**Hand-over after the visit: heavy-lift cargo drone**

The customer builds crop-spraying machines and sells through farm and construction dealers. Those dealers' contractors carry tools, posts and sacks to power lines and mountain sites where a helicopter costs too much. They want a battery-driven cargo drone that lowers its load on a rope. Planned volume is 1,000 a year.

What it must do:
- Lift 200 kg. Take that load 2 km and come back empty on one set of batteries. Fly 18 minutes without load, and cruise at 15 m/s.
- Lower the load 25 m, at 1 m/s or faster. The load may swing 20° from the aircraft's upright.
- Pick up the contractors' own slings. These end in a round steel ring, 12 mm thick and 52 mm inside. Release is by remote, and must never happen by itself under load.
- Fly set routes and see obstacles all round.
- Land after any one motor fails. If all drive is lost, it must still come down slowly.

Limits:
- Ready to fly, everything that turns stays inside a 4 m square.
- Two people pack it down for a van by hand, without tools.
- No more than 200 kg with batteries and without load. One person changes the batteries, so none may weigh over 20 kg.
- No more than 120 V DC anywhere, so that crews need no high-voltage training.
- IP55, −20 to 40 °C.

Cost: they aim to build it for €16,000 without batteries. They would rather pay for tools once than for dear parts in every machine.

Their works has no composite lay-up and doesn't want one. Assembly is done by fitters with hand tools, glue and simple jigs.

The designer's answer:

**Lifting 200 kg inside a 4 m square**

1. **Thrust and energy.** I budget 176 kg for the aircraft with batteries, so 376 kg or 3.69 kN loaded, and want twice that in thrust.
   - Eight rotors give 4 × (1,110 + 730) N = 7.36 kN at 2,400 rpm, with 90 N m each: 8 × 90 × 251 rad/s = 181 kW.
   - Power follows thrust to the power 1.5, so a loaded hover takes 64 kW at the shafts.
   - The 2 km trip, with two minutes of hovering loaded and one empty, takes 250 s × 64 kW + 190 s × 21 kW = 5.6 kWh. Two packs of 52 V, 46 Ah hold 4.8 kWh, so I take four, with 9.6.

2. **Four coaxial pairs.** Propellers of 1,727 mm stand on a 1,890 mm square.
   - Four single 2 m rotors would fill the 4 m square and need less power, but one dead motor is a crash.
   - Eight 1.33 m rotors in a grid round the body have 11.1 m² of disc against 9.4, but need eight folding arms.
   - In a pair, the surviving rotor can give up to 1,110 N, and a loaded corner needs 920, or 1,003 at the present 409 kg.

3. **Direct-drive motors.** Hovering loaded takes 90 × 3.69 / 7.36 = 45 N m at the budgeted mass, and 49 at the present 409 kg. The stator is rated for 54, a tenth more, over the 250 s flown loaded. There is no gearbox to wear. Two 6005 bearings carry each shaft, and a nut clamps the rotor against the shaft's flange, so no thrust hangs on a press fit.

**Arms that fold past each other**

4. **Tilted hinges.** The front and rear pivots are 938 mm apart and each arm is 830 long, so arms folding in one plane would collide. Each fold axis leans 15°; the front arms rise and the rear ones sink. Detachable arms would mean unplugging power leads at every move.

5. **Hinge strength.** A pair lifts 1,840 N, which is 1.53 kN m at the pivot. The 80 × 3 carbon tube sees 1,840 × 635 / 13,470 mm³ = 87 MPa at the socket's mouth. The lean lets thrust try to fold a front arm: 1,840 × sin 15° × 830 / 66 = 6.0 kN at the latch, or about 5.4 once the arm's own weight is taken off. The over-centre latch is set to 7.5 kN. A switch sees the lever only when it is shut, and blocks arming otherwise.

6. **Moulded blades.** Bought carbon blades would be lighter, but sixteen of them in every machine work against the cost aim. Glass-filled nylon is moulded in two shots, spar first, so that thick sections freeze without voids. A blade pulls about 14 kN; its 12 mm bolt in double shear sees 14,000 / 226 = 62 MPa. A 60 mm riser keeps the lower blades clear of the hinges as they flap.

**A frame without lay-up or welding**

7. **Bolted extrusions.** Welding would soften the aged aluminium and pull the hinge faces out of true. Beams of 40 × 100 and corner blocks lie between 4 mm plates. The middle of a corner block's screws lies 959 mm from the rotors, so an arm puts 1,840 × 959 / 100 = 17.6 kN into each plate at its corner, shared by two 8 mm spring pins good for 21 kN each.

8. **Legs.** Two bent 35 × 2 tubes are bonded into forged sockets. They are cheap and light, but want a gentle landing.

**Rope, guide and hook**

9. **Drum.** A reel one rope wide needs no guide, but 33 m of 6 mm rope would make it 0.51 m across, with 500 N m at the rim. A 100 mm drum with four layers needs 1,962 N × 0.0686 m = 135 N m at most. The gearbox is 20:1 and rated at 170, which is what the motor gives: 8.5 × 20. At 25:1 the rope would run at only 0.97 m/s once the batteries sag to 95 V. A self-reversing screw moves the guide 6 mm per drum turn. Four load cells weigh the cargo.

10. **Hook.** The jaw's seat is an arc about its pivot, so the load has no lever to open it. With friction of 0.2, opening under full load takes 0.2 × 1,962 × 0.041 = 16 N m; the motor gives 3, and 4.5 at its peak. A hot-wire cutter on the guide frees the rope in an emergency.

**Power under 120 V**

11. **Two strings of two packs.** Twenty-eight cells in series reach 28 × 4.2 = 117.6 V. Copper bars lead to two fuse boxes. Each rotor's motor has its own drive board in a finned case, for 98 A hovering at the present mass and 265 A peak.

12. **Cables.** Four 25 mm² leads and the signal leads run through each hinge in a loop that gathers as the arm folds. Every rotor's drive has its own command pair. Upper drives are commanded through the nose and lower ones through the tail, so one lost lead leaves four balanced rotors.

**How the pieces are made**

- Die-cast A380: mount halves, motor bases, bells, drive cases. One mount half serves eight times, upper and lower. Walls need draft; bearing seats are turned.
- Moulded: ASA covers, PC-ABS pack cases, nylon blades. At 1,000 machines the tools pay.
- Forged and machined: hinge forks, blade hubs, leg sockets, rotor shafts.
- Laser-cut: frame plates, bay floor, winch and hook plates, copper bars.
- Sawn and drilled: beams, rails, brace.
- Welded by its maker: the rope drum.
- Bought: carbon tubes, stators, magnets, bearings, latches, cells, plugs, winch motor, gearbox, level-wind screw, rope, parachute, radars, lidar and cameras.

**Assembly**

1. Bolt beams and blocks to the bottom plates; drive in the spring pins.
2. Bond the legs in a jig and bolt them on; fit electronics and top plates.
3. Hang the rails and battery bay; fit load cells, bars and fairings.
4. Build each motor onto its mount half with its drive; clamp two halves on each tube.
5. Pin the arms into their forks; set the latches.
6. Fit the parachute; plug in the leads before their covers shut. Those of winch and rear camera hang out, and are plugged in once these units are on.
7. Hang the winch, then brace and hook.
8. Drop in the packs; fit the propellers.

**Service**

- A mount half comes off with its motor and drive; upper and lower spares differ in the key of their supply socket.
- The winch unplugs from outside.
- A blade hub and its clamp are reamed together, and are replaced as a pair.

**Check against the brief**

- Lift 200 kg: to be tested. Thrust is 2.0 times the budgeted weight. At the present mass estimate it is 1.83, and hovering takes 49 N m of the 54 that the stator is rated for. How high the mountain sites lie must be asked of the customer, as thin air costs thrust.
- 2 km loaded and back: to be tested; about 6.5 of 9.6 kWh at that mass, before losses.
- 18 minutes empty: to be tested; about 8.0 kWh at the shafts, and so 8.9 of the packs' 9.6 at 90 % efficiency. That leaves 0.7 for reserve and ageing, so the aircraft must get lighter or the packs hold more.
- 15 m/s: to be tested.
- Lowering: met, 30 m at 1.2 m/s, on the innermost layer and with batteries that sag to 95 V: 5,500 × 95 / 120 / 20 = 218 rpm, or 22.8 rad/s × 0.053 m.
- 20° swing: to be tested. The guide's rod sees about 160 MPa, under half the 345 at which its 420 steel yields even when annealed, and the pawl of the level-wind screw takes 670 N of the 1,000 that it is bought for.
- Sling ring: met; the slot in the hook's plates is 16 mm wide, and leaves 17 above the jaw's seat, for 12.
- Release: missed for now with light loads. Below 4.5 / (0.2 × 0.041) = 549 N, or 56 kg, the motor can open the jaw, so a lock driven by the load cells must block stray commands; the model has none yet.
- Set routes and obstacle sensing: to be tested; a turning radar, a rear radar, a lidar and cameras keep watch.
- One motor lost: missed for now. The load is set down at once, but the drives aren't rated for a whole descent, as the weak spots tell.
- All drive lost: missed with the full load. The parachute is rated for 400 kg, so at the present 409 the load is cut first and may kill someone below. With the aircraft brought down to 200 kg, the parachute must take both down; a drop at 400 kg has still to show that it does. The cutter lives off the main bus and needs a cell of its own. How low the parachute still opens in time must be worked out, since loads are lowered from 25 m.
- 4 m square: met, 3.62 m.
- Packing by hand: not shown yet; latch levers, blades and thumb screws all move without tools. The fit in the van is to be tested, and about 148 kg without batteries wants a ramp and clip-on wheels, which must still be added to the model.
- 200 kg empty: missed. The parts add up to about 202 kg, an estimate, and the leads to some 7 more: those of the motors alone weigh 16 × 1.1 m × 0.26 kg/m = 4.6. Solid blades and the metal frame cost the weight. So 9 kg must go. All sixteen blades weigh about 10, so dearer carbon ones can't save that alone; where the frame can be thinned has still to be worked out.
- Battery under 20 kg: met, about 16.
- 120 V: met by full batteries, 117.6; what braking motors feed back on top is to be tested.
- IP55 and temperature: IP55 is missed for now, temperature is to be tested. The hub boards stand bare behind unsealed covers, and must be coated or boxed.
- Cost: not costed. Moulded blades, the shared mount casting and the bolted frame serve it.
- No lay-up: met; the tubes are bought.
- Assembly with hand tools, glue and jigs: to be tested. Screw jigs draw in bearings and bushes, which would else need a press: the tightest fit, the guide rod in its cheeks, takes about 13 kN, or 0.2 × 12 mm × 13 kN = 31 N m on an M12 screw. The drum comes welded. Glue closes the battery cases: a pack jerked up at three times its weight puts 470 N on 2,360 mm², or 0.2 MPa, but the glue has still to be tested.

Weak spots that stay open:
- The legs stay elastic only to about 0.6 m/s, so the flight computer lands at 0.4. If tests in gusts exceed that, the tubes need thicker walls.
- No blade has been spun; flutter is estimated at about 3,550 rpm. Before flight, damp blades at 40 °C and their hub must hold twice their pull, 28 kN, and run at 2,880 rpm, a fifth over full speed, behind a guard. Fatigue and creep tests must set their life.
- The drive boards would overheat if the phase current of a loaded hover on four rotors, 226 A at the present mass, were held for long. A lost motor's partner carries as much, so drives, motors, phase leads and their plugs must be rated for a whole descent. How long the longest one takes, and how the boards shed their heat meanwhile, has still to be worked out.
- Motor command leads of one size could be swapped, so the command plugs of each hub must be keyed apart, which the model doesn't show yet; those of the drives come in two kinds, upper and lower. Each motor is still turned singly before the blades go on.
- Blade gates are trimmed flush, since they would foul the hub.
- With one battery string lost, a loaded hover takes 860 A from the other at 95 V. Its managers, sockets and plugs bear 800 for long and 1,200 for 30 s, so the load is set down at once: 25 m / 1.2 m/s = 21 s. From cruising height it takes longer, so all three must be rated for 860 A throughout.

The model that follows has none of the changes called for above, such as the lighter structure and drives rated for a whole descent. These and all the tests still open, those of blades, hook and parachute first, hold up its release.

design.py (build123d, millimetres) builds the pieces and their assembly, and ends with product, the parts list, where each made piece names the folder of its shop programs. Its other words: bodies: what moves as one, the first standing still; joins: how the copies of a body hold; joints: a tree, each at 0 in the pose drawn; stops: copies that meet at the end of a range; couples: gears, screws, belts and cables; cables: drawn only; order: each copy with the way it comes from, and how far; show: about six seconds of the product at work; carries: the load of its use; yearly: how many are made in a year; spec: the ratings, loads, sizes and flows of such a product; drives: what moves each axis; tools: tool points with their payload; balances: it walks, flies, swims or balances; tolerances: datums, sizes and fits that matter, by piece. Part 1 of 6:

FILE: design.py
"""Heavy-lift cargo drone: four folding arms, eight rotors in coaxial pairs, four packs and a 200 kg winch.

In the aircraft, x points to the nose and y to the left, and heights count from the plane of the arms."""

import math
from collections import namedtuple
from functools import cache

from build123d import *


Bore = namedtuple("Bore", "at along d depth kind", defaults=["drill"])  # kind: drill, tap or ream
Cover = namedtuple("Cover", "ways rows corner wall smooth")  # rows: height, then the reach toward each of the ways
Forms = namedtuple("Forms", "skin room outside notches sides tongues", defaults=[(), (), (), ()])
Pin = namedtuple("Pin", "grip head_d head_h flats flat_z")
UP, DOWN = (0, 0, 1), (0, 0, -1)
PITCH = {3: 0.5, 4: 0.7, 5: 0.8, 6: 1.0, 8: 1.25, 10: 1.5, 12: 1.75, 20: 1.5, 25: 1.5}  # ISO 261, coarse; M20 and M25 fine
CLEAR = {3: 3.4, 4: 4.5, 5: 5.5, 6: 6.6, 8: 9.0, 10: 11.0, 12: 12.5}
SIDES = (1, -1)
LEAD_IN = 0.5  # chamfer at the mouth of a fit
DOWEL_D, DOWEL_L = 8, 16  # ISO 2338
DOWEL_POSITION = 0.02  # the zone of each hole, where two dowels locate a piece


def sin(a):
    return math.sin(math.radians(a))


def cos(a):
    return math.cos(math.radians(a))


def tan(a):
    return math.tan(math.radians(a))


def polar(r, a):
    return r * cos(a), r * sin(a)


def ring(r, count, first=0):
    return [polar(r, first + 360 * k / count) for k in range(count)]


def corners(x, y):
    return [(x, y), (-x, y), (-x, -y), (x, -y)]


def mirrored(half):
    """An outline from its half on +y."""
    return [*half, *[(x, -y) for x, y in reversed(half) if y]]


def domed(rim, crown, height, steps=7):
    """Rows that rise from the rim with draft and round over to the crown."""
    turns = [75 * k / steps for k in range(steps + 1)]
    shares = [(sin(a) / sin(75), (1 - cos(a)) / (1 - cos(75))) for a in turns]
    return [(height * up, *[a - height * up * tan(1.5) - (a - b - height * tan(1.5)) * inward**1.5 for a, b in zip(rim, crown)]) for up, inward in shares]


# ---------------------------------------------------------------- the aircraft
FLIGHT_PITCH, HEADING = 9, -90
SHAFT_XY = 945  # rotor shafts from the middle, along and across
ARM_ANGLE = 55  # arms from the centre line
ARM = 830  # fold pivot to rotor shaft
PIVOT = (SHAFT_XY - ARM * cos(ARM_ANGLE), SHAFT_XY - ARM * sin(ARM_ANGLE))
HINGE_ROLL = 15  # the front arms rise and the rear arms sink as they fold, so that they cross
FOLD, BLADE_FOLD, LEVER_OPEN, BAIL_OPEN = 100, 90, 100, 40
BLADE_STOW = (25, 150)  # outward from their arm: the blades on the outside of two crossed arms, and those between them
PROP_D = 1727
PEAK_THRUST = (1110, 730)  # N, upper and lower rotor at 2,400 rpm
ROTOR_PHASE = (105, -20)  # upper and lower blades from their arm
QUADRANTS = corners(1, 1)  # front left, rear left, rear right, front right


def at_root(u, v):
    """A place in the frame's front left corner: u along the arm from its pivot, v across it."""
    return PIVOT[0] + u * cos(ARM_ANGLE) - v * sin(ARM_ANGLE), PIVOT[1] + u * sin(ARM_ANGLE) + v * cos(ARM_ANGLE)


# ---------------------------------------------------------------- arm hinge (x along the arm from the pivot, it opens toward +y)
TUBE_D, TUBE_WALL = 80, 3
SOCKET_D, SOCKET_HALF, SOCKET_FLAT, SOCKET_SIDE = 88, 46, 24, 14  # a ring with four flats: half across them, half of those that carry the ears, half of the others
SOCKET_BORE, SOCKET_SEAT = 75, TUBE_D + 0.2  # the seat leaves a bond line
EAR_T, EAR_END = 10, 52
TUBE_START, NOSE_START, SOCKET_END, SOCKET_NOSE_D = 66, 146, 195, 85
COLLAR_X, COLLAR_L, COLLAR_D, COLLAR_GAP = 156, 30, 116, 60  # a collar round the socket's mouth, open for the latch
POST_X, SWITCH_X, SWITCH_D, SWITCH_L, SWITCH_GAP = 130, 186, 8, 16, 2  # the lock switch sees the lever only when it is shut behind the post, past its centre
PIN_D, PIN_THREAD, PIN_TAIL, WASHER_T = 16, 12, 20, 2.5
BUSH_OD, BUSH_L = 18, 12
FORK_BASE, FORK_TIP, FORK_OPEN, FORK_BACK = -70, 112, 50, -55
FORK_GAP, FORK_HALF, FORK_TIP_HALF, FORK_STEP, FORK_CORNER = SOCKET_HALF + 1.1, 55, 51.5, 20, 10.5  # the socket's ears are faced, so the hinge has 0.2 of end play
FORK_WALL_X = -(SOCKET_HALF - FORK_OPEN * cos(FOLD)) / sin(FOLD)  # the folded socket stops on this wall's edge
FORK_PLAN = [(FORK_BASE, FORK_BACK), (FORK_TIP, FORK_BACK), (FORK_TIP, -24), (FORK_STEP + 10, FORK_OPEN), (FORK_BASE, FORK_OPEN)]
FORK_BOLTS, FORK_DOWELS = corners(30, 26), [(40, 0), (-40, 0)]
FORK_WINDOW = (-18, 48, 56)  # in the back wall: middle, length, height
CABLE_WAY_D = 44
ANTENNA_X = -48  # its tip stands outside the circle of the upper blades
HINGE_PIN = Pin(2 * FORK_HALF, 26, 6, 22, 1.5)
# Peak thrust tries to fold a front arm with 5.4 kN at the latch. The post passes through socket and tube, and the cam bears on its flat.
LATCH_POST = Pin(2 * SOCKET_HALF, 22, 27, 17, 5)
LATCH_REACH, LATCH_Z, LATCH_HOLES, LATCH_BASE_T, LATCH_ROD_Y = 68, 11, (-22, -50), 4, 20.5  # from the bail's pivot
CAM_R, CAM_THROW, CAM_PAST = 13, 4.5, 7  # shut, the cam stands so many degrees past its centre
LATCH_PRESS, LATCH_SPRINGS = 0.04, 10  # the cam is drawn so far into the post; four disc springs on each rod give 0.75 under its pull of 7.5 kN, which is 7.8 kN over the centre
LATCH_DOWEL_X, LATCH_DOWEL_L = -36, 12  # a dowel takes the pull from the latch's base into the fork
LEVER_L, LEVER_PAD, LEVER_STOP = 145, -12, 24  # the roller cam takes 9 N m, or 70 N at the lever's end; shut, the lever lies on a bridge of the bail that ends so far from the cam
CAM_X = LATCH_REACH + CAM_R + CAM_THROW * cos(CAM_PAST)
LATCH_X = POST_X + LATCH_POST.flats / 2 - LATCH_REACH - LATCH_PRESS
FORK_BASE_HOLES = [*[Bore((FORK_BASE, y, z), (1, 0, 0), CLEAR[10], 16) for y, z in FORK_BOLTS], *[Bore((FORK_BASE, y, z), (1, 0, 0), DOWEL_D, DOWEL_L / 2 + 1, "ream") for y, z in FORK_DOWELS]]
FORK_TAPS = [*[Bore((LATCH_X + x, FORK_BACK, 0), (0, 1, 0), 8, 12, "tap") for x in LATCH_HOLES],
             *[Bore((ANTENNA_X, 0, s * FORK_HALF), (0, 0, -s), 10, 17, "tap") for s in SIDES]]
FORK_PIN_HOLE = Bore((0, 0, FORK_HALF), DOWN, PIN_D, 2 * FORK_HALF + 1, "ream")
FORK_LATCH_HOLE = Bore((LATCH_X + LATCH_DOWEL_X, FORK_BACK, 0), (0, 1, 0), DOWEL_D, 10, "ream")
SOCKET_BUSH_HOLE = Bore((0, 0, SOCKET_HALF), DOWN, BUSH_OD, 2 * SOCKET_HALF + 1, "ream")
EAR_RUN_OUT = 20
SOCKET_CROSS_HOLE = Bore((POST_X, -SOCKET_HALF, 0), (0, 1, 0), PIN_D, 2 * SOCKET_HALF + 1, "ream")
SOCKET_SWITCH_HOLE = Bore((SWITCH_X, -SOCKET_HALF, 0), (0, 1, 0), SWITCH_D + 0.1, 10)

# ---------------------------------------------------------------- frame
FRAME_HALF, PLATE_T = 50, 4
DECK = FRAME_HALF + PLATE_T
BEAM_W, BEAM_WALL, BEAM_RIB_W, BEAM_RIB_H = 40, 2, 14, 12
BEAM_Y, CROSS_X = 205, 453
BLOCK_HALF, BLOCK_DEEP = 56, 86
BLOCK_PORTS = [(-52, 42), (-52, -42), (-74, 0)]  # from the block's face
BLOCK_VOID = mirrored([(-5, 15), (-20, 15), (-20, 52.5), (-43.5, 52.5), (-43.5, 34), (-60.5, 34), (-60.5, 52.5), (-82.5, 52.5), (-82.5, 8), (-66, 8)])
FACE_OUT, FACE_IN = at_root(FORK_BASE, BLOCK_HALF), at_root(FORK_BASE, -BLOCK_HALF)
BEAM_GAP = 1  # the beams are mitred to the block's flanks, and end so far short of them
BEAM_END = FACE_OUT[0] - (FACE_OUT[1] - BEAM_Y) / tan(ARM_ANGLE) - BEAM_GAP / sin(ARM_ANGLE)
CROSS_END = FACE_IN[1] - (FACE_IN[0] - CROSS_X) * tan(ARM_ANGLE) - BEAM_GAP / cos(ARM_ANGLE)
BEAM_SCREW_X, CROSS_SCREW_Y = (258, 273, 288, 303, 336), (-105, -35, 35, 105)
# Spring pins carry the shear between plates, blocks and beams: 17.6 kN a corner at peak thrust, and each bears 21.
# They are driven into drilled holes once the screws are in, and give by the tenth that the holes of two pieces differ.
BLOCK_DOWELS, BEAM_DOWEL_X, CROSS_DOWEL_Y = [(-10, 44), (-10, -44)], 320, 124
PLATE_LEG, PLATE_EDGE, NOSE_TIP, TAIL_TIP, CHUTE_TIP = 248, 322, 640, 590, 716
PLATE_WINDOW = (363, 64, 132)  # the harness rises here: middle, length, width
RAIL, RAIL_WALL, RAIL_TOP, RAIL_END = 30, 1.5, -85, 372
CAP_T, CAP_DEEP = 4, 13  # plugs in the ends of rails and brace
CRADLE_X, HANGER_X, SPACER_D = 135, 234, 16
FLOOR_TOP, FLOOR_T, FLOOR_X, FLOOR_Y = RAIL_TOP - RAIL, 4, 326, 222
FLOOR_UNDER = FLOOR_TOP - FLOOR_T
FLOOR_WINDOWS = [(47, 110, 99.5, 115), (66, 102, 180, 119)]  # in each quarter: length, width, middle; the pack's cradle shuts them
BAR_W, BAR_H, BAR_END = 16, 20, 216
CELL_Y, CELL_H, CELL_D = 140, 66, 30  # load cells

# ---------------------------------------------------------------- legs; the flight computer sets them down at 0.4 m/s at most, once the load is off the hook
LEG_D, LEG_WALL, LEG_BEND = 35, 2, 70
LEG_U = -34  # the leg's top from the corner block's face
LEG_TOP = at_root(FORK_BASE + LEG_U, 0)
LEG_KNEE, FOOT_Z, ARCH_Z = -190, -672, -450
FOOT_Y, FOOT_OUT, FOOT_IN, ARCH_X = 305, 540, 265, 115
LEG_FLANGE_T, LEG_SOCKET_H, LEG_SOCKET_SEAT, LEG_SOCKET_FLOOR, LEG_BOLT_Z = 7, 92, 22, 12, 62
SHOE_L, SHOE_T = 120, 6
BRACE, BRACE_WALL, BRACE_Z, CRUSH_D, CRUSH_L = 25, 2, -405, 10, 33  # a sleeve keeps the bolt from crushing the leg

# ---------------------------------------------------------------- motor mount (x outward from the rotor shaft, z away from the arm's axis)
MOUNT_SLIT, MOUNT_DECK, MOUNT_WALL, MOUNT_SEAT, MOUNT_DRAFT = 0.4, 47, 2, 48, 2
MOUNT_BARREL_R, MOUNT_PAD_R, SPIGOT_D, SPIGOT_H = 84, 74, 46.9, 1.5
MOUNT_PLAN = mirrored([(-20, 58), (-170, 58), (-186, 70), (-380, 70), (-400, 52)])
TUBE_END, SADDLES, PEG_X, PEG_D = -235, (-243, -285, -345), -312, 7.6
FERRULE_D, FERRULE_START = 84, MOUNT_PLAN[4][0] - 3  # bonded over the tube's end, it spreads the grip of the saddles
CLAMP_WELLS = [(-122, 58), (-243, 70), (-368, 70)]  # outside the drive's seal, so that a half comes off with its motor and drive
CLAMP_FLOOR, CLAMP_BOSS_D = 13, 15.5
DRIVE_X, DRIVE_POSTS, POST_RISE = -283, corners(52, 44), 12
MOUNT_WINDOW = (-221, 22, 72)
LAMP_LENS, LAMP_NECK, LAMP_BACK = (44, 52, 16), (30, 10), 74  # at the arm's tip: the lens's width, height and depth; the notch in each half; the back of its housing
POLE_X, POLE_Y, POLE_PIN_Y, LINK_PIN_Y, SUPPLY_SOCKET, SUPPLY_LEAD_Z = MOUNT_WINDOW[0] - DRIVE_X, 19, 23.5, 30.5, (16, 66, 25), 10  # the supply plugs in through the window, from inside the clamshell
PHASE_PIN_X, PHASE_PIN_PITCH, PHASE_SOCKET, PHASE_MOUTH, PHASE_PLUG_L, PHASE_PITCH = 75.5, 12.5, (38, 8.5), 96, 20, 7.5  # the motor plugs in under the lead guard
GUARD_X, GUARD_SCREWS = -147, [(-20, 27), (-20, -27)]
GUARD = Cover((0, 80, 180), domed((43, 41, 43), (30, 32, 38), 25, 4), 8, 2, True)
CASE_L, CASE_W, CASE_WALL, CASE_FIN_TOP, GASKET_T, GASKET_FREE = 180, 124, 2, 30, 1.5, 2
BOARD_L, BOARD_W, BOARD_T, PIN_ROOM = 160, 104, 2.8, 2.5
PAD_X, PAD_L, PAD_W, PAD_T, PAD_FREE = 13, 78, 56, 1.2, 1.5  # the pad and its pedestal cover the bridge only, clear of every pin
CASE_CEILING = POST_RISE + BOARD_T + PIN_ROOM - GASKET_T
LEAD_NOTCH, PHASE_D, PHASE_Z, SEAL_WASHER_T = (42, 12.5), 6.5, 5.5, 0.8
SEAL_SQUEEZE, LEAD_SQUEEZE, WINDOW_SQUEEZE = 0.4, 0.8, 0.7

# ---------------------------------------------------------------- motor (z from its seat)
MOTOR_R, MOTOR_RIM, MOTOR_BOLTS = 102.5, 38, ring(43, 6, 30)
BEARING = (25, 47, 12)  # 6005
BEARING_Z, SEAT_R = (12, 60), BEARING[1] / 2 - 0.008  # M7
JOURNAL_R, SLIP_R = BEARING[0] / 2 + 0.005, BEARING[0] / 2 - 0.002  # k5; h5 on the rotor's lower journal, which passes through the upper bearing
TOWER_TOP = BEARING_Z[1] + BEARING[2]
STATOR_Z, STATOR_H, STATOR_R, STATOR_SEAT_R, SLOTS = 44, 28, 90, 65, 36
MAGNET_Z, MAGNET_H, MAGNET_R, POLES, AIR_GAP = 43, 30, 97, 42, 0.8
BASE_SECTION = [(SEAT_R, LEAD_IN), (SEAT_R + LEAD_IN, 0), (76, 0), (MOTOR_R - 0.5, 20), (MOTOR_R, MOTOR_RIM), (100.5, MOTOR_RIM), (100, 21), (75.3, 2.4),
                (66.6, 2.4), (66.1, STATOR_Z), (STATOR_SEAT_R, STATOR_Z), (STATOR_SEAT_R, TOWER_TOP - 0.5), (STATOR_SEAT_R - 0.5, TOWER_TOP), (63.2, TOWER_TOP), (62.5, 2.4),
                (27.3, 2.4), (26.6, TOWER_TOP), (SEAT_R + LEAD_IN, TOWER_TOP), (SEAT_R, TOWER_TOP - LEAD_IN), (SEAT_R, BEARING_Z[1]),
                (21.8, BEARING_Z[1]), (21.8, BEARING_Z[0] + BEARING[2]), (SEAT_R, BEARING_Z[0] + BEARING[2])]
BASE_HOLES = [Bore((x, y, 0), UP, 6, 18, "tap") for x, y in MOTOR_BOLTS]
BASE_BOSS_H, BASE_VENTS, BASE_DRAIN = 15, 12, (56, 82, 7, 7)  # drain between each two ribs: from, to, width, height
BELL_SKIRT, BELL_TOP, HUB_Z, BELL_BORE = 54, 85, 88, 26
BELL_SECTION = [(BELL_BORE / 2, TOWER_TOP), (15.8, TOWER_TOP), (15.8, 75), (18, 75), (18.5, 82.5), (89.2, 82.5), (95, 77), (95.2, MAGNET_Z + MAGNET_H), (MAGNET_R, MAGNET_Z + MAGNET_H),
                (MAGNET_R, BELL_SKIRT + 0.5), (MAGNET_R + 0.5, BELL_SKIRT), (99.8, BELL_SKIRT), (99.4, 76), (90.3, BELL_TOP), (41, BELL_TOP), (39, HUB_Z), (BELL_BORE / 2 + 0.5, HUB_Z), (BELL_BORE / 2, HUB_Z - 0.5)]
HUB_SCREWS, BELL_VENTS = corners(26, 15), 8
BELL_HOLES = [Bore((x, y, HUB_Z), DOWN, 6, 15, "tap") for x, y in HUB_SCREWS]
# The propeller is bolted to the shaft's flange, and the nut clamps bell, inner rings and spacer against that flange.
SHAFT_FOOT, SHAFT_FLANGE_D, SHAFT_FLANGE_T, SHAFT_PILOT_D, SHAFT_PILOT_H, SHAFT_BORE, SHAFT_RELIEF, SHAFT_NUT_T = 4, 71, 5, 32, 2.5, 18, 2.5, 7
HUB_SEAT = HUB_Z + SHAFT_FLANGE_T

# ---------------------------------------------------------------- propeller
BLADE_BOLT_X, ROOT_R, ROOT_T, SHIM_T, ROOT_SLEEVE_D = 66, 30, 16, 1, 18  # at 2,400 rpm a blade pulls 14 kN: 21 MPa beside its eye
BLADE_PIN_D, BLADE_PIN_L, BLADE_PIN_SINK, BLADE_WASHER_T = 12, 30, 2.5, 2  # a shoulder screw in double shear, from below
HUB_T, HUB_HALF, HUB_CORNER, CLAMP_T, HUB_PILOT, HUB_HOLLOW = 10, 25, 24, 5, SHAFT_PILOT_D + 0.1, 43
HUB_BLOCK = BLADE_BOLT_X - ROOT_R - 0.3  # the folded blade stops on this face
HUB_H = HUB_T + ROOT_T + 2 * SHIM_T
BLADE_Z = HUB_T + SHIM_T + ROOT_T / 2
BLADE_L, ROOT_L, CONING = PROP_D / 2 - BLADE_BOLT_X, 50, 3  # at this cone, spin takes the bending out of the root
# The sections are 9 to 11 % thick, most of it a quarter chord behind the nose: even damp, the blade neither diverges nor flutters under 3,500 rpm.
# station from the bolt, chord ahead of the axis, chord behind it, thickness, pitch
BLADE_ROWS = [(30, 24, 24, 15, 0), (55, 25, 25, 15, 0), (85, 27, 35, 14.2, 8), (125, 31, 51, 13, 15), (180, 36, 65, 12, 18), (250, 38, 70, 11.4, 16.5), (330, 37, 69, 10.6, 14),
              (420, 34, 65, 9.6, 12), (510, 30, 58, 8.5, 10.5), (600, 25, 51, 7.2, 9), (680, 19, 45, 5.6, 8), (740, 12, 41, 4, 7.5), (775, 3, 38, 2.9, 7), (BLADE_L, -12, 34, 2, 6.5)]
BLADE_EDGE = 1
# All but its tip is moulded in two shots of one material, so that it freezes without voids: a spar, and the blade over it
SPAR_ROWS, SPAR_SHARE, SPAR_SKIN, SPAR_RING_D, SPAR_PIPS, SPAR_PIP_D = BLADE_ROWS[:11], 0.36, 4, 24, (215, 430, 640), 4  # ring and pips hold it in the second mould
BLADE_EYE = Bore((0, 0, ROOT_T / 2), DOWN, ROOT_SLEEVE_D + 0.1, ROOT_T + 1)
HUB_HOLES = [*[Bore((x, y, HUB_H), DOWN, CLEAR[6], HUB_H + 1) for x, y in HUB_SCREWS], *[Bore((s * BLADE_BOLT_X, 0, HUB_T), DOWN, BLADE_PIN_D, HUB_T + 1, "ream") for s in SIDES]]
HUB_SINK_D = 19
# The lower blades cone toward the arm, and flap up by 70 where they pass its hinge at 20 m/s in a gust. A riser sets them 110 clear of the hinge pin.
RISER_H, RISER_D, RISER_BORE, RISER_POST_D, RISER_RIB = 60, 37, 28, 13, 5
RISER_HOLES = [Bore((x, y, RISER_H), DOWN, CLEAR[6], RISER_H + 1) for x, y in HUB_SCREWS]
RISER_SEAT, RISER_PILOT = SHAFT_PILOT_H + 1, [(SHAFT_PILOT_D / 2 - a, RISER_H + z) for a, z in [(LEAD_IN, SHAFT_PILOT_H), (0, SHAFT_PILOT_H - LEAD_IN), (0, 0)]]

# ---------------------------------------------------------------- covers (z from the rim toward the crown)
COVER_WALL, LONG_WALL, WELL_D, SMALL_WELL_D = 2, 2.3, 11, 9.5  # the longest covers need the thicker wall to fill
HOOD = Cover((0, 50, 90, 180), [(0, 716, 509, 151, -378), (52, 712, 506, 149, -380), (118, 668, 484, 141, -383), (152, 622, 452, 126, -388), (166, 580, 420, 104, -398)], 22, COVER_WALL, False)
HOOD_STEP, HOOD_WELLS = (CROSS_X + BEAM_W / 2 + 1, DECK + 64), [(575, 62), (575, -62), (412, 82), (412, -82)]  # the skirts of hood and tail pan close on the crossbeams
SIDE_EYE = (540, 144, 22)  # fisheye camera in each cheek
LIDAR_WINDOW = (76, 40, -24)  # width, height, level
RADAR_X, RADOME_D, RADOME_TOP, RADOME_SCREWS = 485, 132, 322, [polar(73, a) for a in (180, 60, -60)]
CHIN = Cover((0, 50, 90, 180), domed((690, 484, 120, -352), (570, 400, 84, -366), 138), 24, COVER_WALL, True)
CHIN_WELLS = [(412, 62), (412, -62), (520, 70), (520, -70)]
PILOT_EYE_X, PILOT_EYE_Z, DOWN_EYE_X = 686, -92, 475
TAIL = Cover((0, 72, 90, 180), domed((730, 300, 152, -376), (690, 276, 126, -396), 165), 26, COVER_WALL, True)  # it tapers between the rear rotors
TAIL_WELLS = [(412, 100), (412, -100), (672, 46), (672, -46)]
TAIL_PAN = Cover((0, 72, 90, 180), domed((730, 300, 150, -352), (560, 240, 96, -366), 228), 26, COVER_WALL, True)
TAIL_PAN_WELLS = [(412, 62), (412, -62), (552, 58), (552, -58)]
HARNESS_NOTCH = (104, 108)
FAIRING = Cover((0, 90, 180), domed((58, 320, 25.5), (14, 300, 18), 92), 12, LONG_WALL, True)
FAIRING_Z, FAIRING_WELLS, FAIRING_HOLE_D = 8, (-200, 0, 200), 5.8  # M5, ISO 273 coarse
FAIRING_CROWN = FAIRING_Z + FAIRING.rows[-1][0]
BELLY = Cover((0, 90, 180), domed((346, 226, 346), (310, 190, 310), 78), 30, LONG_WALL, True)
BELLY_WELLS, BOLT_BAY_W, BOLT_BAY_Y = corners(225, 164), 34, 196  # the heads of the rails' bolts show in bays along its sides
BELLY_HOLE_D = 5.5  # wide for M4, since the long moulding's shrinkage scatters; the screws' flanges cover the play

# ---------------------------------------------------------------- packs and their bay
PACK_X, PACK_Y, PACK_L, PACK_W, PACK_WALL = 161, 90, 312, 172, 2
PACK_RISE, PACK_RESTS = 10, corners(130, 62)  # each fan blows into the gap under its pack, up between the cells and out of the lid
STACK_X, STACK_L, STACK_H, DUCT_PITCH, DUCT_W = 32, 220, 196, 21.6, 2.4  # an air duct lies between the two cells of each pair
DUCTS = [DUCT_PITCH * k for k in range(-3, 4)]
PACK_DEEP = DECK - FLOOR_TOP - PACK_RISE
PACK_CASE = Cover((0, 90, 180), [(0, 156, 86, 156), (PACK_DEEP - 5, 153.2, 83.2, 153.2), (PACK_DEEP, 149, 79, 149)], 10, PACK_WALL, False)
PACK_LID = Cover((0, 90, 180), domed((156, 86, 156), (140, 72, 140), 56, 5), 10, PACK_WALL, True)
# The cradle's flared rim takes the pack 30 before the plug does, and holds its foot with 0.3 of play.
CRADLE = Cover((0, 90, 180), [(0, 158.7, 89.5, 158.7), (12, 156.1, 86.1, 156.1), (54, 155.3, 85.3, 155.3)], 12.5, 2, False)
CRADLE_H, CRADLE_WINDOW, CRADLE_TIE, CRADLE_SCREWS = CRADLE.rows[-1][0], (142, 79), (-88, 56), corners(147.5, 45)
CRADLE_GATE_X = 20  # the stub of its sprue lies in a window of the bay's floor
PACK_LUG, PACK_LUG_T, PACK_TONGUE, HANDLE_HALF, PACK_BUTTON_X = 184, 5, 2.5, 60, -112
PACK_CROWN = PACK_LID.rows[-1][0]
PLUG_X, PLUG_L, PLUG_W, PLUG_DEEP, STUD_Y = 50, 30, 86, 22, 22
PLUG_H, BUS_T, BUS_W = 42, 4, 28
TERMINAL_X, TERMINAL_Y = 164, 25  # the feed bars end on the fuse box's two inlets
BOX_BACK, BOX_STEP, BOX_FACE, BOX_W, BOX_H, BOX_EAR_T, BOX_SCREWS = 150, 184, 286, 100, 50, 6.5, [(160, 56), (160, -56), (212, 56), (212, -56)]
GLANDS, GLAND_D, GLAND_L = [(39, -13), (39, -35), (15, -13), (15, -35)], 18, 18  # each motor lead ends in a lug behind its gland: y, and z under the floor
WINCH_WAY, WINCH_WAY_D = (262, -24), 50  # the winch's plug passes through the belly here, behind the winch
FAN_X, FAN_Y, FAN, FAN_H, FAN_HOLES = 262, 98, 80, 25, [(35.75, 35.75), (-35.75, -35.75)]  # 80 mm fan, holes 71.5 apart

# ---------------------------------------------------------------- nose and tail electronics
COMPUTER_X, HUB_X, HUB_BOARD, HUB_POSTS, HUB_DROP, HUB_BOARD_T = 546, 518, (72, 106), corners(28, 45), 12, 1.6
HUB_LINKS, HUB_FLIGHT, HUB_INLET, HUB_SENT = (-8, 0), (8, 0), (24, 0), (24, -27)  # the hub's sockets; the others stand in pairs, left and right
HUB_NEAR, HUB_FAR, HUB_TRUNK = (-24, 31), (-24, 20), (-24, 7.5)
HUB_LOCK, HUB_FAN, HUB_PACK, HUB_RTK, HUB_ROOF, HUB_LAMP, HUB_VISION = (-8, 36), (-8, 24), (8, 24), (8, 36), (-8, 12), (8, 12), (24, 12)
COMPUTER_PORT_X, COMPUTER_PORT_Y, FLIGHT_LEAD_D, FLIGHT_LEAD_Z, STATIC_VENT_X, VENT_D = 70, 12, 6.5, 7.5, 512, 12
INERTIAL_AT, INERTIAL, INERTIAL_H, INERTIAL_PORT_X = (-20, 28), 34, 9, -46  # under the flight board
CROSS_WAY_Y, ROOF_WAY, NOSE_WAY, NOSE_ROOF_WAY, TAIL_WAY = 60, (478, 14), (510, 103), (568, 90), (490, 84)  # cable holes
BEAM_WAY_D, DECK_WAY_D, PORT_WAY_D = 28, 18, 14
LIDAR_X, REAR_RADAR_X, SPEAKER_X = 630, 574, 462
TAIL_EYE_X, TAIL_EYE_Z = 716, -62  # in the tail pan: nothing ties the cover that the parachute throws off
CONVERTER_X, CONVERTER_H, CONVERTER_EAR_T, VISION_X, VISION = (572, 502), 46, 4, (594, 634), (60, 104, 26)  # in the nose and in the tail
NOSE_PATCHES, TAIL_PATCHES, PATCH_H = [(612, 20)], [(505, 108), (535, 86)], 22
CHUTE_Y, CHUTE_FOOT, STUB_ANTENNA, STUB_STUD = 70, 10, (560, 133), 15
# The parachute's bridle has four legs, which meet over the centre of mass, so that the aircraft comes down level: two end on bolts in the rear crossbeam,
# and two run along the fairings, in clips that let go, to anchors on the front corner blocks.
ANCHOR_T, ANCHOR_EAR, ANCHOR_EYE_Z, BRIDLE_Y, BRIDLE_CLIPS = 4, 12, 20, 193, (-270, -90, 90, 270)
CHUTE_FRONT, CHUTE_H, CHUTE_PLAY = 426, 143, 3  # 6 kg of canopy, lines and launcher pack into 9.2 litres

# ---------------------------------------------------------------- winch
WINCH_TOP, WINCH_PLATE_T = FLOOR_UNDER - BAR_H - CELL_H, 5
WINCH_UNDER = WINCH_TOP - WINCH_PLATE_T
WINCH_X, WINCH_HALF_L, WINCH_HALF_W, WINCH_H = 49, 273, 162, 200
WINCH_BAND, WINCH_RIBS = 116, (183, 209)  # the cover steps in below its band, and has two ribs on each side
WINCH_COVER = Cover((0, 90, 180), [(z, WINCH_HALF_L - inset, WINCH_HALF_W - inset, WINCH_HALF_L - inset) for z, inset in [(0, 0), (WINCH_BAND, 4), (WINCH_BAND + 6, 7), (150, 8), (184, 17), (WINCH_H, 35)]], 28, 2.6, False)
WINCH_FLOOR = WINCH_UNDER - WINCH_H + WINCH_COVER.wall
WINCH_PORT = (20, -285, 44)  # sight hole in each side: x, z, diameter
DRUM_Y, DRUM_Z, DRUM_HALF, DRUM_D, DRUM_WALL, DRUM_FLANGE_R, DRUM_FLANGE_T, DRUM_RIM_T = 60, -302, 80, 100, 5, 82, 8, 4
DRUM_HUB_D, DRUM_NOSE_D = 46, 31.5
ROPE_D, ROPE_LAYERS, ROPE_L = 6, 4, 30000  # four layers hold 38 m, and leave 10 of flange above them
ROPE_R = DRUM_D / 2 + ROPE_D * (0.5 + (ROPE_LAYERS - 1) * sin(60))  # each layer beds into the one below
CHEEK_X, CHEEK_T = 100, 15
KEY_W, KEY_H, KEY_L, KEY_DEEP, KEY_X = 8, 7, 32, 4, (-82, 82, 133)  # DIN 6885 A 8 x 7 x 32
DRUM_SHAFT_END, DRUM_SHAFT_BORE = 152, 12
GEAR_MODULE, GEAR_TEETH, GEAR_X, GEAR_W = 2, (38, 76), -132, 14
WIND_Y = DRUM_Y - GEAR_MODULE * sum(GEAR_TEETH) / 2
WIND_D, WIND_JOURNAL, WIND_LEAD = 20, 10, ROPE_D * GEAR_TEETH[1] / GEAR_TEETH[0]
ROD_Y, ROD_Z, ROD_D, ROD_END_D, ROD_BUSH_L = -44, -372, 16, 14, 15  # the rod takes the side pull of a swinging load
CARRIAGE_L, CARRIAGE_CORNER, NUT_D, EYE_Z, EYE_FOOT, FUNNEL_SHANK, FUNNEL_BORE = 48, 8.5, 30, -395, -406, 20, 12
ROLLER_D, ROLLER_L, ROLLER_PIN_D, ROLLER_PIN_L, ROLLER_Z = 16, 24, 8, 25, -380  # two rollers bring the rope from every layer to the middle of cutter and funnel
ROLLER_NIP = 9.5  # it passes the buried tail of the eye splice, which is 8.5 thick
ROLLER_Y, ROLLER_TOP, CUTTER_D, CUTTER_H = (ROLLER_D + ROLLER_NIP) / 2, ROLLER_Z + ROLLER_D / 2, 24, 6
GUIDE_TRAVEL = CHEEK_X - CARRIAGE_L / 2
CARRIAGE_PLAN = [(WIND_Y - 21, DRUM_Z + 21), (WIND_Y - 21, DRUM_Z - 24), (ROD_Y - 12, EYE_FOOT), (20, EYE_FOOT), (20, ROLLER_TOP), (-22, ROLLER_TOP), (WIND_Y + 21, DRUM_Z - 18), (WIND_Y + 21, DRUM_Z + 21)]
CARRIAGE_STEP = [(-23, DRUM_Z - 40), (-23, EYE_Z), (40, EYE_Z), (40, DRUM_Z - 40)]  # room for rollers and cutter
FUNNEL_TOP, FUNNEL_RIM, FUNNEL_D, THROAT_R = -413, -438, 64, 30
CHEEK_PLAN = [(-92, WINCH_UNDER), (-92, DRUM_Z - 20), (-62, WINCH_FLOOR), (92, WINCH_FLOOR), (112, DRUM_Z - 20), (112, WINCH_UNDER)]
CHEEK_BEAM, CHEEK_SILL = WINCH_UNDER - 24, WINCH_FLOOR + 14  # the windows end clear of the screws in its edges
CHEEK_WINDOWS = [[(-80, CHEEK_BEAM), (-80, DRUM_Z + 22), (-34, DRUM_Z + 18), (-24, CHEEK_SILL), (20, CHEEK_SILL), (20, DRUM_Z - 38), (8, DRUM_Z), (22, DRUM_Z + 38), (22, CHEEK_BEAM)],
                 [(34, CHEEK_BEAM), (34, DRUM_Z + 46), (100, DRUM_Z + 46), (100, CHEEK_BEAM)], [(32, DRUM_Z - 48), (32, CHEEK_SILL), (62, CHEEK_SILL), (84, CHEEK_SILL + 8), (92, DRUM_Z - 48)]]
CHEEK_TOP_Y, CHEEK_FOOT_Y = (-78, 10, 98), (-44, 74)
REDUCER_BOLTS, REDUCER_D, REDUCER_L, REDUCER_RATIO = ring(36, 4, 45), 90, 72, 20
REDUCER_FLANGE_T, WINCH_MOTOR_BOLTS = 12, ring(57.5, 4, 45)
WINCH_MOTOR_D, WINCH_STATOR_L, WINCH_BRAKE_D, WINCH_MOTOR_L, WINCH_ROTOR_D, WINCH_ROTOR_L = 140, 62, 128, 118, 100, 36  # a short, wide servo: 8.5 N m is 15 kPa on its rotor
WINCH_DRIVE_X, SHIELD_T, SHIELD_SCREWS = -186, 1.5, [(60, -222), (26, -368), (-35, -219)]
# The drive's one socket looks aft through the cover's rim, in reach of a hand; its lead hangs in a loop, which sheds the rain.
INLET_Y, INLET_DROP, INLET_BOSS, INLET_FACE, INLET_THREAD, INLET_L, INLET_PLUG_D, INLET_ELBOW, INLET_TAIL = 45, 24, (36, 46), WINCH_X - WINCH_HALF_L - 2, 25, 12, 32, 38, 34

# ---------------------------------------------------------------- hook (z from its top)
HOOK_TOP, HOOK_GAP, HOOK_PLATE_T = -444, 14.2, 4
THIMBLE_R, THIMBLE_Z, JAW_Z, JAW_SEAT, JAW_OUT, JAW_T, JAW_SHAFT_D, JAW_OPEN = 10, -16, -72, 41, 60, 12, 12, 42  # both faces of the jaw are milled, so it has 0.2 of play between its bushes
HOOK_PLAN = [(0, 6), (18, -4), (20, -26), (42, -38), (42, -100), (24, -138), (8, -138), (8, -96), (0, -96)]
HOOK_STAY, HOOK_SHELL_SCREWS, SERVO_SCREWS, HOOK_LEAD = (32, -88), [(32, -47), (-32, -47)], [(0, -47), (21, -60)], (13, -38)
HOOK_SHELL = Cover((0, 90, 180), domed((66, 42, 66), (50, 31, 50), 52, 5), 22, 2.2, True)
HOOK_SHELL_Z, HOOK_CELL, HOOK_CELL_T, HOOK_WAY_D = -66, (-6, -78), 17, 8

# ---------------------------------------------------------------- cargo
CRATE = (1310, 990, 860)
CRATE_DROP, CRATE_YAW = 385, 7
SET_DOWN = 330
BATTEN, BATTEN_T, STRAP_X, STRAP_W, STRAP_T, LINK_D, LINK_R = 42, 16, 330, 25, 3, 12, 32


# ================================================================ features that many pieces share
def turned(section, axis=Plane.XY):
    """A solid of revolution from its half section (radius, height)."""
    with BuildPart() as part:
        with BuildSketch(Plane(axis.origin, x_dir=axis.x_dir, z_dir=-axis.y_dir)):
            Polygon(*[p for p, q in zip(section, [*section[1:], section[0]]) if p != q], align=None)
        revolve(axis=Axis(axis.origin, axis.z_dir))
    return part.part


def sleeve(bore, d, z0, z1, axis=Plane.XY):
    return turned([(bore / 2, z0), (d / 2, z0), (d / 2, z1), (bore / 2, z1)], axis)


def along(at, way):
    return Plane(at, z_dir=way)


def taper(x, y, z0, z1, d, draft):
    """A round boss or core pin that is d across at z0; a positive draft widens it toward z1."""
    return turned([(0, z0), (d / 2, z0), (d / 2 + abs(z1 - z0) * tan(draft), z1), (0, z1)], Plane.XY.shift_origin((x, y, 0)))


def slab(outline, z0, z1, corner=0, draft=0, plane=Plane.XY):
    """An outline with round corners, drawn at z0 and raised to z1; a positive draft narrows it on the way."""
    with BuildPart() as part:
        with BuildSketch(plane.offset(z0)) as plan:
            Polygon(*outline, align=None)
            if corner:
                fillet(plan.vertices(), corner)
        extrude(amount=abs(z1 - z0), dir=plane.z_dir * math.copysign(1, z1 - z0), taper=draft)
    return part.part


def oblong(length, width, x=0, y=0):
    return [(x + a, y + b) for a, b in corners(length / 2, width / 2)]


def drilled_depth(bore):
    return bore.depth + {"tap": 2 * PITCH.get(bore.d, 0), "ream": 1, "drill": 0}[bore.kind]


def drill(bores):
    """Cuts drilled, reamed and tapped holes, each with its drill's point, from the part in hand."""
    cutters = []
    for bore in bores:
        r, deep = bore.d / 2, drilled_depth(bore)
        core = r - PITCH[bore.d] / 2 if bore.kind == "tap" else r
        mouth = LEAD_IN * (bore.kind == "ream")
        cutters.append(turned([(0, -1), (r + mouth, -1), (r + mouth, 0), (r, mouth), (r, bore.depth), (core, bore.depth), (core, deep), (0, deep + core * tan(31))], along(bore.at, bore.along)))
    if cutters:
        add(cutters, mode=Mode.SUBTRACT)


def seat(d, depth, at, way):
    """A flat-bottomed bore with its lead-in."""
    return turned([(0, 0), (d / 2 + LEAD_IN, 0), (d / 2, LEAD_IN), (d / 2, depth), (0, depth)], along(at, way))


def cover_body(cover, hollow=False):
    """The outside of a cover, lofted through its rows, or the room inside it."""
    rows, wall, last = cover.rows, cover.wall * hollow, len(cover.rows) - 1
    ways = [*cover.ways, *[-a for a in cover.ways[-2:0:-1]]]
    wires = []
    for k, (z, *reach) in enumerate(rows):
        below, above = rows[max(k - 1, 0)], rows[min(k + 1, last)]
        leans = [math.atan2(a - b, above[0] - below[0]) for a, b in zip(below[1:], above[1:])]
        sink = 1 if k == last else 0.3 if k == 0 else math.sin(sum(leans) / len(leans))
        reach = [r - wall * (1 - sink * math.sin(a)) / math.cos(a) for r, a in zip(reach, leans)]
        sides = list(zip(ways, [*reach, *reach[-2:0:-1]]))
        points = [((p * sin(b) - q * sin(a)) / sin(b - a), (q * cos(a) - p * cos(b)) / sin(b - a), z - wall * sink) for (a, p), (b, q) in zip(sides, [*sides[1:], sides[0]])]
        plan = Face(Wire.make_polygon(points))
        wires.append(plan.fillet_2d(cover.corner - wall, plan.vertices()).outer_wire())
    return Solid.make_loft(wires, ruled=not cover.smooth)


def cover_forms(cover, wells=(), foot=0, hole=CLEAR[4], bore=WELL_D, windows=(), notches=(), sides=()):
    """A cover whose screws sit in cored wells, which stand that far above its rim."""
    top = cover.rows[-1][0] + 2
    bosses = [taper(x, y, foot, top, bore + 2 * cover.wall, 1) for x, y in wells]
    room, *notches = [shape.cut(*bosses) if wells else shape for shape in (cover_body(cover, True), *notches)]
    pins = [turned([(0, foot - 1), (hole / 2, foot - 1), (hole / 2, foot + 3), (bore / 2, foot + 3), (bore / 2 + (top - foot) * tan(1), top), (0, top)], Plane.XY.shift_origin((x, y, 0))) for x, y in wells]
    return Forms(cover_body(cover), room, [*pins, *windows], notches, sides)


def notch(length, width, x, y, height):
    return slab(oblong(length, width, x, y), height, -2, 2, -3)


def moulding(forms):
    with BuildPart() as part:
        add(forms.skin)
        add(forms.room, mode=Mode.SUBTRACT)
        add([*forms.outside, *forms.notches, *[window for window, _ in forms.sides]], mode=Mode.SUBTRACT)
        for tongue in forms.tongues:
            add(tongue)
    return part.part


Flat = namedtuple("Flat", "outline corner thick holes windows taps reams drills", defaults=[(), (), (), (), ()])  # holes, reams and drills: x, y, d; windows: outline, corner; taps: x, y, thread


def flat_bores(flat):
    return [*[Bore((x, y, flat.thick), DOWN, d, flat.thick + 2 * PITCH[d], "tap") for x, y, d in flat.taps], *[Bore((x, y, flat.thick), DOWN, d, flat.thick + 1, "ream") for x, y, d in flat.reams],
            *[Bore((x, y, flat.thick), DOWN, d, flat.thick + 1) for x, y, d in flat.drills]]


def plate(flat):
    with BuildPart() as part:
        add(slab(flat.outline, 0, flat.thick, flat.corner))
        for outline, corner in flat.windows:
            add(slab(outline, -1, flat.thick + 1, corner), mode=Mode.SUBTRACT)
        for d in {hole[2] for hole in flat.holes}:
            with Locations(*[(x, y, flat.thick) for x, y, size in flat.holes if size == d]):
                Hole(d / 2)
        drill(flat_bores(flat))
    return part.part


def field(columns, rows, x, y, pitch):
    return [(x + pitch * (i - (columns - 1) / 2), y + pitch * (j - (rows - 1) / 2)) for i in range(columns) for j in range(rows)]


def sized(points, d):
    return [(x, y, d) for x, y in points]


def shifted(points, x, y=0):
    return [(x + a, y + b) for a, b in points]


def both(points):
    return [(x, s * y) for x, y in points for s in SIDES]


# ================================================================ frame
BEAM_VOID = [(s * y, s * z) for s in SIDES for y, z in [(BEAM_W / 2 - BEAM_WALL, FRAME_HALF - 3), (BEAM_RIB_W / 2 + 2, FRAME_HALF - 3), (BEAM_RIB_W / 2, FRAME_HALF - BEAM_RIB_H),
                                                       (-BEAM_RIB_W / 2, FRAME_HALF - BEAM_RIB_H), (-BEAM_RIB_W / 2 - 2, FRAME_HALF - 3), (BEAM_WALL - BEAM_W / 2, FRAME_HALF - 3)]]
PORT_Z, PORT_SCREW_X, PORT_T, RIVET_NUT_D, RIVET_NUT_HEAD = -26, (-52, 52), 9.5, 6, 0.5


def rib_taps(places, d, side):
    return [Bore((x, 0, side * FRAME_HALF), (0, 0, -side), d, BEAM_RIB_H + 2 * PITCH[d], "tap") for x in places]


def dowel_holes(points):
    """In the top and the bottom face of a beam or a block."""
    return [Bore((x, y, s * FRAME_HALF), (0, 0, -s), DOWEL_D, DOWEL_L - PLATE_T + 1) for x, y in points for s in SIDES]


SIDE_BEAM_HOLES = [*dowel_holes([(s * BEAM_DOWEL_X, 0) for s in SIDES]), *[b for s in SIDES for b in rib_taps([e * x for x in BEAM_SCREW_X for e in SIDES], 6, s)], *rib_taps(FAIRING_WELLS, 5, 1),
                   *rib_taps([e * CRADLE_X for e in SIDES], 8, -1), *rib_taps([e * HANGER_X for e in SIDES], 8, -1),
                   *[Bore((x, BEAM_W / 2, PORT_Z), (0, -1, 0), RIVET_NUT_D, 4) for x in PORT_SCREW_X], Bore((0, BEAM_W / 2, PORT_Z), (0, -1, 0), PORT_WAY_D, BEAM_W + 1)]
CROSSBEAM_HOLES = [*dowel_holes([(s * CROSS_DOWEL_Y, 0) for s in SIDES]), *[b for s in SIDES for b in rib_taps(CROSS_SCREW_Y, 6, s)], *rib_taps((CHUTE_Y, -CHUTE_Y), 8, -1),
                   *[Bore((x, BEAM_W / 2, 0), (0, -1, 0), BEAM_WAY_D, BEAM_W + 1) for x in (-CROSS_WAY_Y, 0, CROSS_WAY_Y)]]

def beam(end, mitre, holes):
    """A length of the frame's extrusion, with a rib for threads in each flange; it is longest on +y."""
    with BuildPart() as part:
        add(slab(oblong(BEAM_W, 2 * FRAME_HALF), -end - BEAM_W, end + BEAM_W, 2, plane=Plane.YZ))
        add(slab(BEAM_VOID, -end - BEAM_W, end + BEAM_W, 1, plane=Plane.YZ), mode=Mode.SUBTRACT)
        for s in SIDES:
            split(bisect_by=along((s * end, 0, 0), (-s * cos(mitre), sin(mitre), 0)))
        drill(holes)
    return part.part


def make_side_beam():
    return beam(BEAM_END, 90 - ARM_ANGLE, SIDE_BEAM_HOLES)


def make_crossbeam():
    return beam(CROSS_END, ARM_ANGLE, CROSSBEAM_HOLES)


def block_holes(roll):
    bolts, dowels = [[(0, y * cos(roll) - z * sin(roll), y * sin(roll) + z * cos(roll)) for y, z in points] for points in (FORK_BOLTS, FORK_DOWELS)]
    return [*[Bore((x, y, s * FRAME_HALF), (0, 0, -s), 8, 21, "tap") for x, y in BLOCK_PORTS for s in SIDES], *dowel_holes(BLOCK_DOWELS),
            *[Bore(place, (-1, 0, 0), 10, 23, "tap") for place in bolts], *[Bore(place, (-1, 0, 0), DOWEL_D, DOWEL_L / 2 + 1, "ream") for place in dowels]]


def corner_block(roll):
    with BuildPart() as block:
        add(slab(oblong(BLOCK_DEEP, 2 * BLOCK_HALF, -BLOCK_DEEP / 2), -FRAME_HALF, FRAME_HALF, 2))
        add(slab(BLOCK_VOID, -FRAME_HALF, FRAME_HALF, 3), mode=Mode.SUBTRACT)
        add(sleeve(0, CABLE_WAY_D, -BLOCK_DEEP, 0, Plane.YZ), mode=Mode.SUBTRACT)
        drill(block_holes(roll))
    return block.part


def make_left_corner():
    return corner_block(HINGE_ROLL)


def make_right_corner():
    return corner_block(-HINGE_ROLL)


PLATE_BOLTS = both([at_root(FORK_BASE + u, v) for u, v in BLOCK_PORTS])
PLATE_SCREWS = [*both([(x, BEAM_Y) for x in BEAM_SCREW_X]), *[(CROSS_X, y) for y in CROSS_SCREW_Y]]
PLATE_DOWELS = both([*[at_root(FORK_BASE + u, v) for u, v in BLOCK_DOWELS], (BEAM_DOWEL_X, BEAM_Y), (CROSS_X, CROSS_DOWEL_Y)])
COMPUTER_POSTS = [(COMPUTER_X + y, x) for x, y in DRIVE_POSTS]
UNIT_SCREWS, CONVERTER_SCREWS, CHUTE_SCREWS, RADAR_SCREW_X = both([(0, 34)]), both([(0, 56)]), both([(CROSS_X, CHUTE_Y)]), 18


def frame_plate(tongue, taps, holes):
    """Gusset and deck in one: it ties both corners of one end to the three beams."""
    edge, inner = BEAM_Y + BEAM_W / 2, BEAM_Y - BEAM_W / 2
    half = [*tongue, (CROSS_X + BEAM_W / 2, tongue[-1][1]), (CROSS_X + BEAM_W / 2, FACE_IN[1] + (FACE_IN[0] - CROSS_X - BEAM_W / 2) / tan(ARM_ANGLE)), FACE_OUT, (FACE_OUT[0] - (FACE_OUT[1] - edge) / tan(ARM_ANGLE), edge), (PLATE_LEG, edge), (PLATE_LEG, inner), (PLATE_EDGE, inner)]
    window = oblong(*PLATE_WINDOW[1:], PLATE_WINDOW[0])
    return Flat(mirrored(half), 4, PLATE_T, [*sized(PLATE_BOLTS, CLEAR[8]), *sized(PLATE_SCREWS, CLEAR[6]), *holes], [(window, 14)], taps, drills=sized(PLATE_DOWELS, DOWEL_D))


PACK_LOCKS, CLINCH_D = both([(PACK_X + PACK_LUG, PACK_Y)]), 8.7
FRONT_TOP_PLATE = frame_plate([(NOSE_TIP, 70), (560, 132)], [*sized(HOOD_WELLS, 4), *sized(shifted(RADOME_SCREWS, RADAR_X), 4), *sized(shifted(HUB_POSTS, HUB_X), 4)],
                              [*sized(PACK_LOCKS, CLINCH_D), (RADAR_X + RADAR_SCREW_X, 0, CLEAR[8]), (*ROOF_WAY, 9), (*NOSE_ROOF_WAY, DECK_WAY_D), *sized(shifted(UNIT_SCREWS, VISION_X[0]), CLEAR[5])])
FRONT_BOTTOM_PLATE = frame_plate([(706, 58), (602, 144)], [*sized(CHIN_WELLS, 4), *sized(COMPUTER_POSTS, 4), *sized(shifted(CONVERTER_SCREWS, CONVERTER_X[0]), 5)],
                                 [*sized(shifted(UNIT_SCREWS, LIDAR_X), CLEAR[5]), *sized(both([NOSE_WAY]), DECK_WAY_D), *sized(both([STUB_ANTENNA]), CLEAR[8]), (STATIC_VENT_X, 0, VENT_D)])
REAR_TOP_PLATE = frame_plate([(CHUTE_TIP, 60), (495, 134)], [*sized(TAIL_WELLS, 4), *sized(shifted(HUB_POSTS, HUB_X), 4)],
                             [*sized(PACK_LOCKS, CLINCH_D), *sized(CHUTE_SCREWS, CLEAR[8]), (*ROOF_WAY, 9), *sized(shifted(UNIT_SCREWS, VISION_X[1]), CLEAR[5])])
REAR_BOTTOM_PLATE = frame_plate([(TAIL_TIP, 70), (510, 128)], [*sized(TAIL_PAN_WELLS, 4), *sized(shifted(CONVERTER_SCREWS, CONVERTER_X[1]), 5)],
                                [*sized(shifted(UNIT_SCREWS, REAR_RADAR_X), CLEAR[5]), (*TAIL_WAY, DECK_WAY_D)])


def make_front_top_plate():
    return plate(FRONT_TOP_PLATE)


def make_front_bottom_plate():
    return plate(FRONT_BOTTOM_PLATE)


def make_rear_top_plate():
    return plate(REAR_TOP_PLATE)


def make_rear_bottom_plate():
    return plate(REAR_BOTTOM_PLATE)


HANGERS = [s * x for x in (CRADLE_X, HANGER_X) for s in SIDES]
# The spacers pass through the rail's top wall and stand on its floor, so that the bolts clamp solid metal.
RAIL_HOLES = [Bore((x, 0, s * RAIL / 2), (0, 0, -s), d, RAIL_WALL + 1) for x in HANGERS for s, d in zip(SIDES, (SPACER_D + 0.5, CLEAR[8]))]


def box_tube(side, wall, end, holes):
    with BuildPart() as tube:
        with BuildSketch(Plane.YZ):
            RectangleRounded(side, side, wall + 1)
            RectangleRounded(side - 2 * wall, side - 2 * wall, 1, mode=Mode.SUBTRACT)
        extrude(amount=end, both=True)
        drill(holes)
    return tube.part


def make_lower_rail():
    return box_tube(RAIL, RAIL_WALL, RAIL_END, RAIL_HOLES)


SPACER_H = -FRAME_HALF - FLOOR_TOP - RAIL_WALL
PLUG_SCREWS, PORT_DROP_Y = [(0, 55), (0, -55)], 169
PORT_DROPS = both([(0, PORT_DROP_Y)])
BAY_FLOOR = Flat(oblong(2 * FLOOR_X, 2 * FLOOR_Y), 24, FLOOR_T, [*sized(both([(x, BEAM_Y) for x in HANGERS]), CLEAR[8]), *sized(corners(FAN_X, FAN_Y), FAN - 4), *sized(PORT_DROPS, PORT_WAY_D),
                                                                 (0, 0, CLEAR[6])],
                 [*[(oblong(PLUG_L + 2, PLUG_W + 2, x, y), 3) for x, y in corners(PLUG_X, PACK_Y)], *[(oblong(*window[:2], x, y), 10) for window in FLOOR_WINDOWS for x, y in corners(*window[2:])]],
                 [*sized(BELLY_WELLS, 4), *[(x + a, y + b, 4) for x, y in corners(PACK_X, PACK_Y) for a, b in CRADLE_SCREWS], *[(x + a, y + b, 4) for x, y in corners(PLUG_X, PACK_Y) for a, b in PLUG_SCREWS],
                  *[(s * x, y, 4) for x, y in BOX_SCREWS for s in SIDES], *[(x + a, y + b, 4) for x, y in corners(FAN_X, FAN_Y) for a, b in FAN_HOLES]])


def make_bay_floor():
    return plate(BAY_FLOOR)


BAR_HOLES = [*[Bore((0, s * BEAM_Y, 0), UP, CLEAR[8], BAR_H + 1) for s in SIDES], *[Bore((0, s * CELL_Y, 0), UP, 10, BAR_H + 3, "tap") for s in SIDES]]


def make_cradle_bar():
    with BuildPart() as bar:
        add(slab(oblong(BAR_W, 2 * BAR_END), 0, BAR_H))
        drill(BAR_HOLES)
    return bar.part


LINK_BAR = Flat(oblong(BUS_W, 2 * (PACK_Y - STUD_Y) + BUS_W), 6, BUS_T, sized(both([(0, PACK_Y - STUD_Y)]), CLEAR[8]))
FEED_RUN = Vector(TERMINAL_X - PLUG_X, TERMINAL_Y - PACK_Y - STUD_Y)
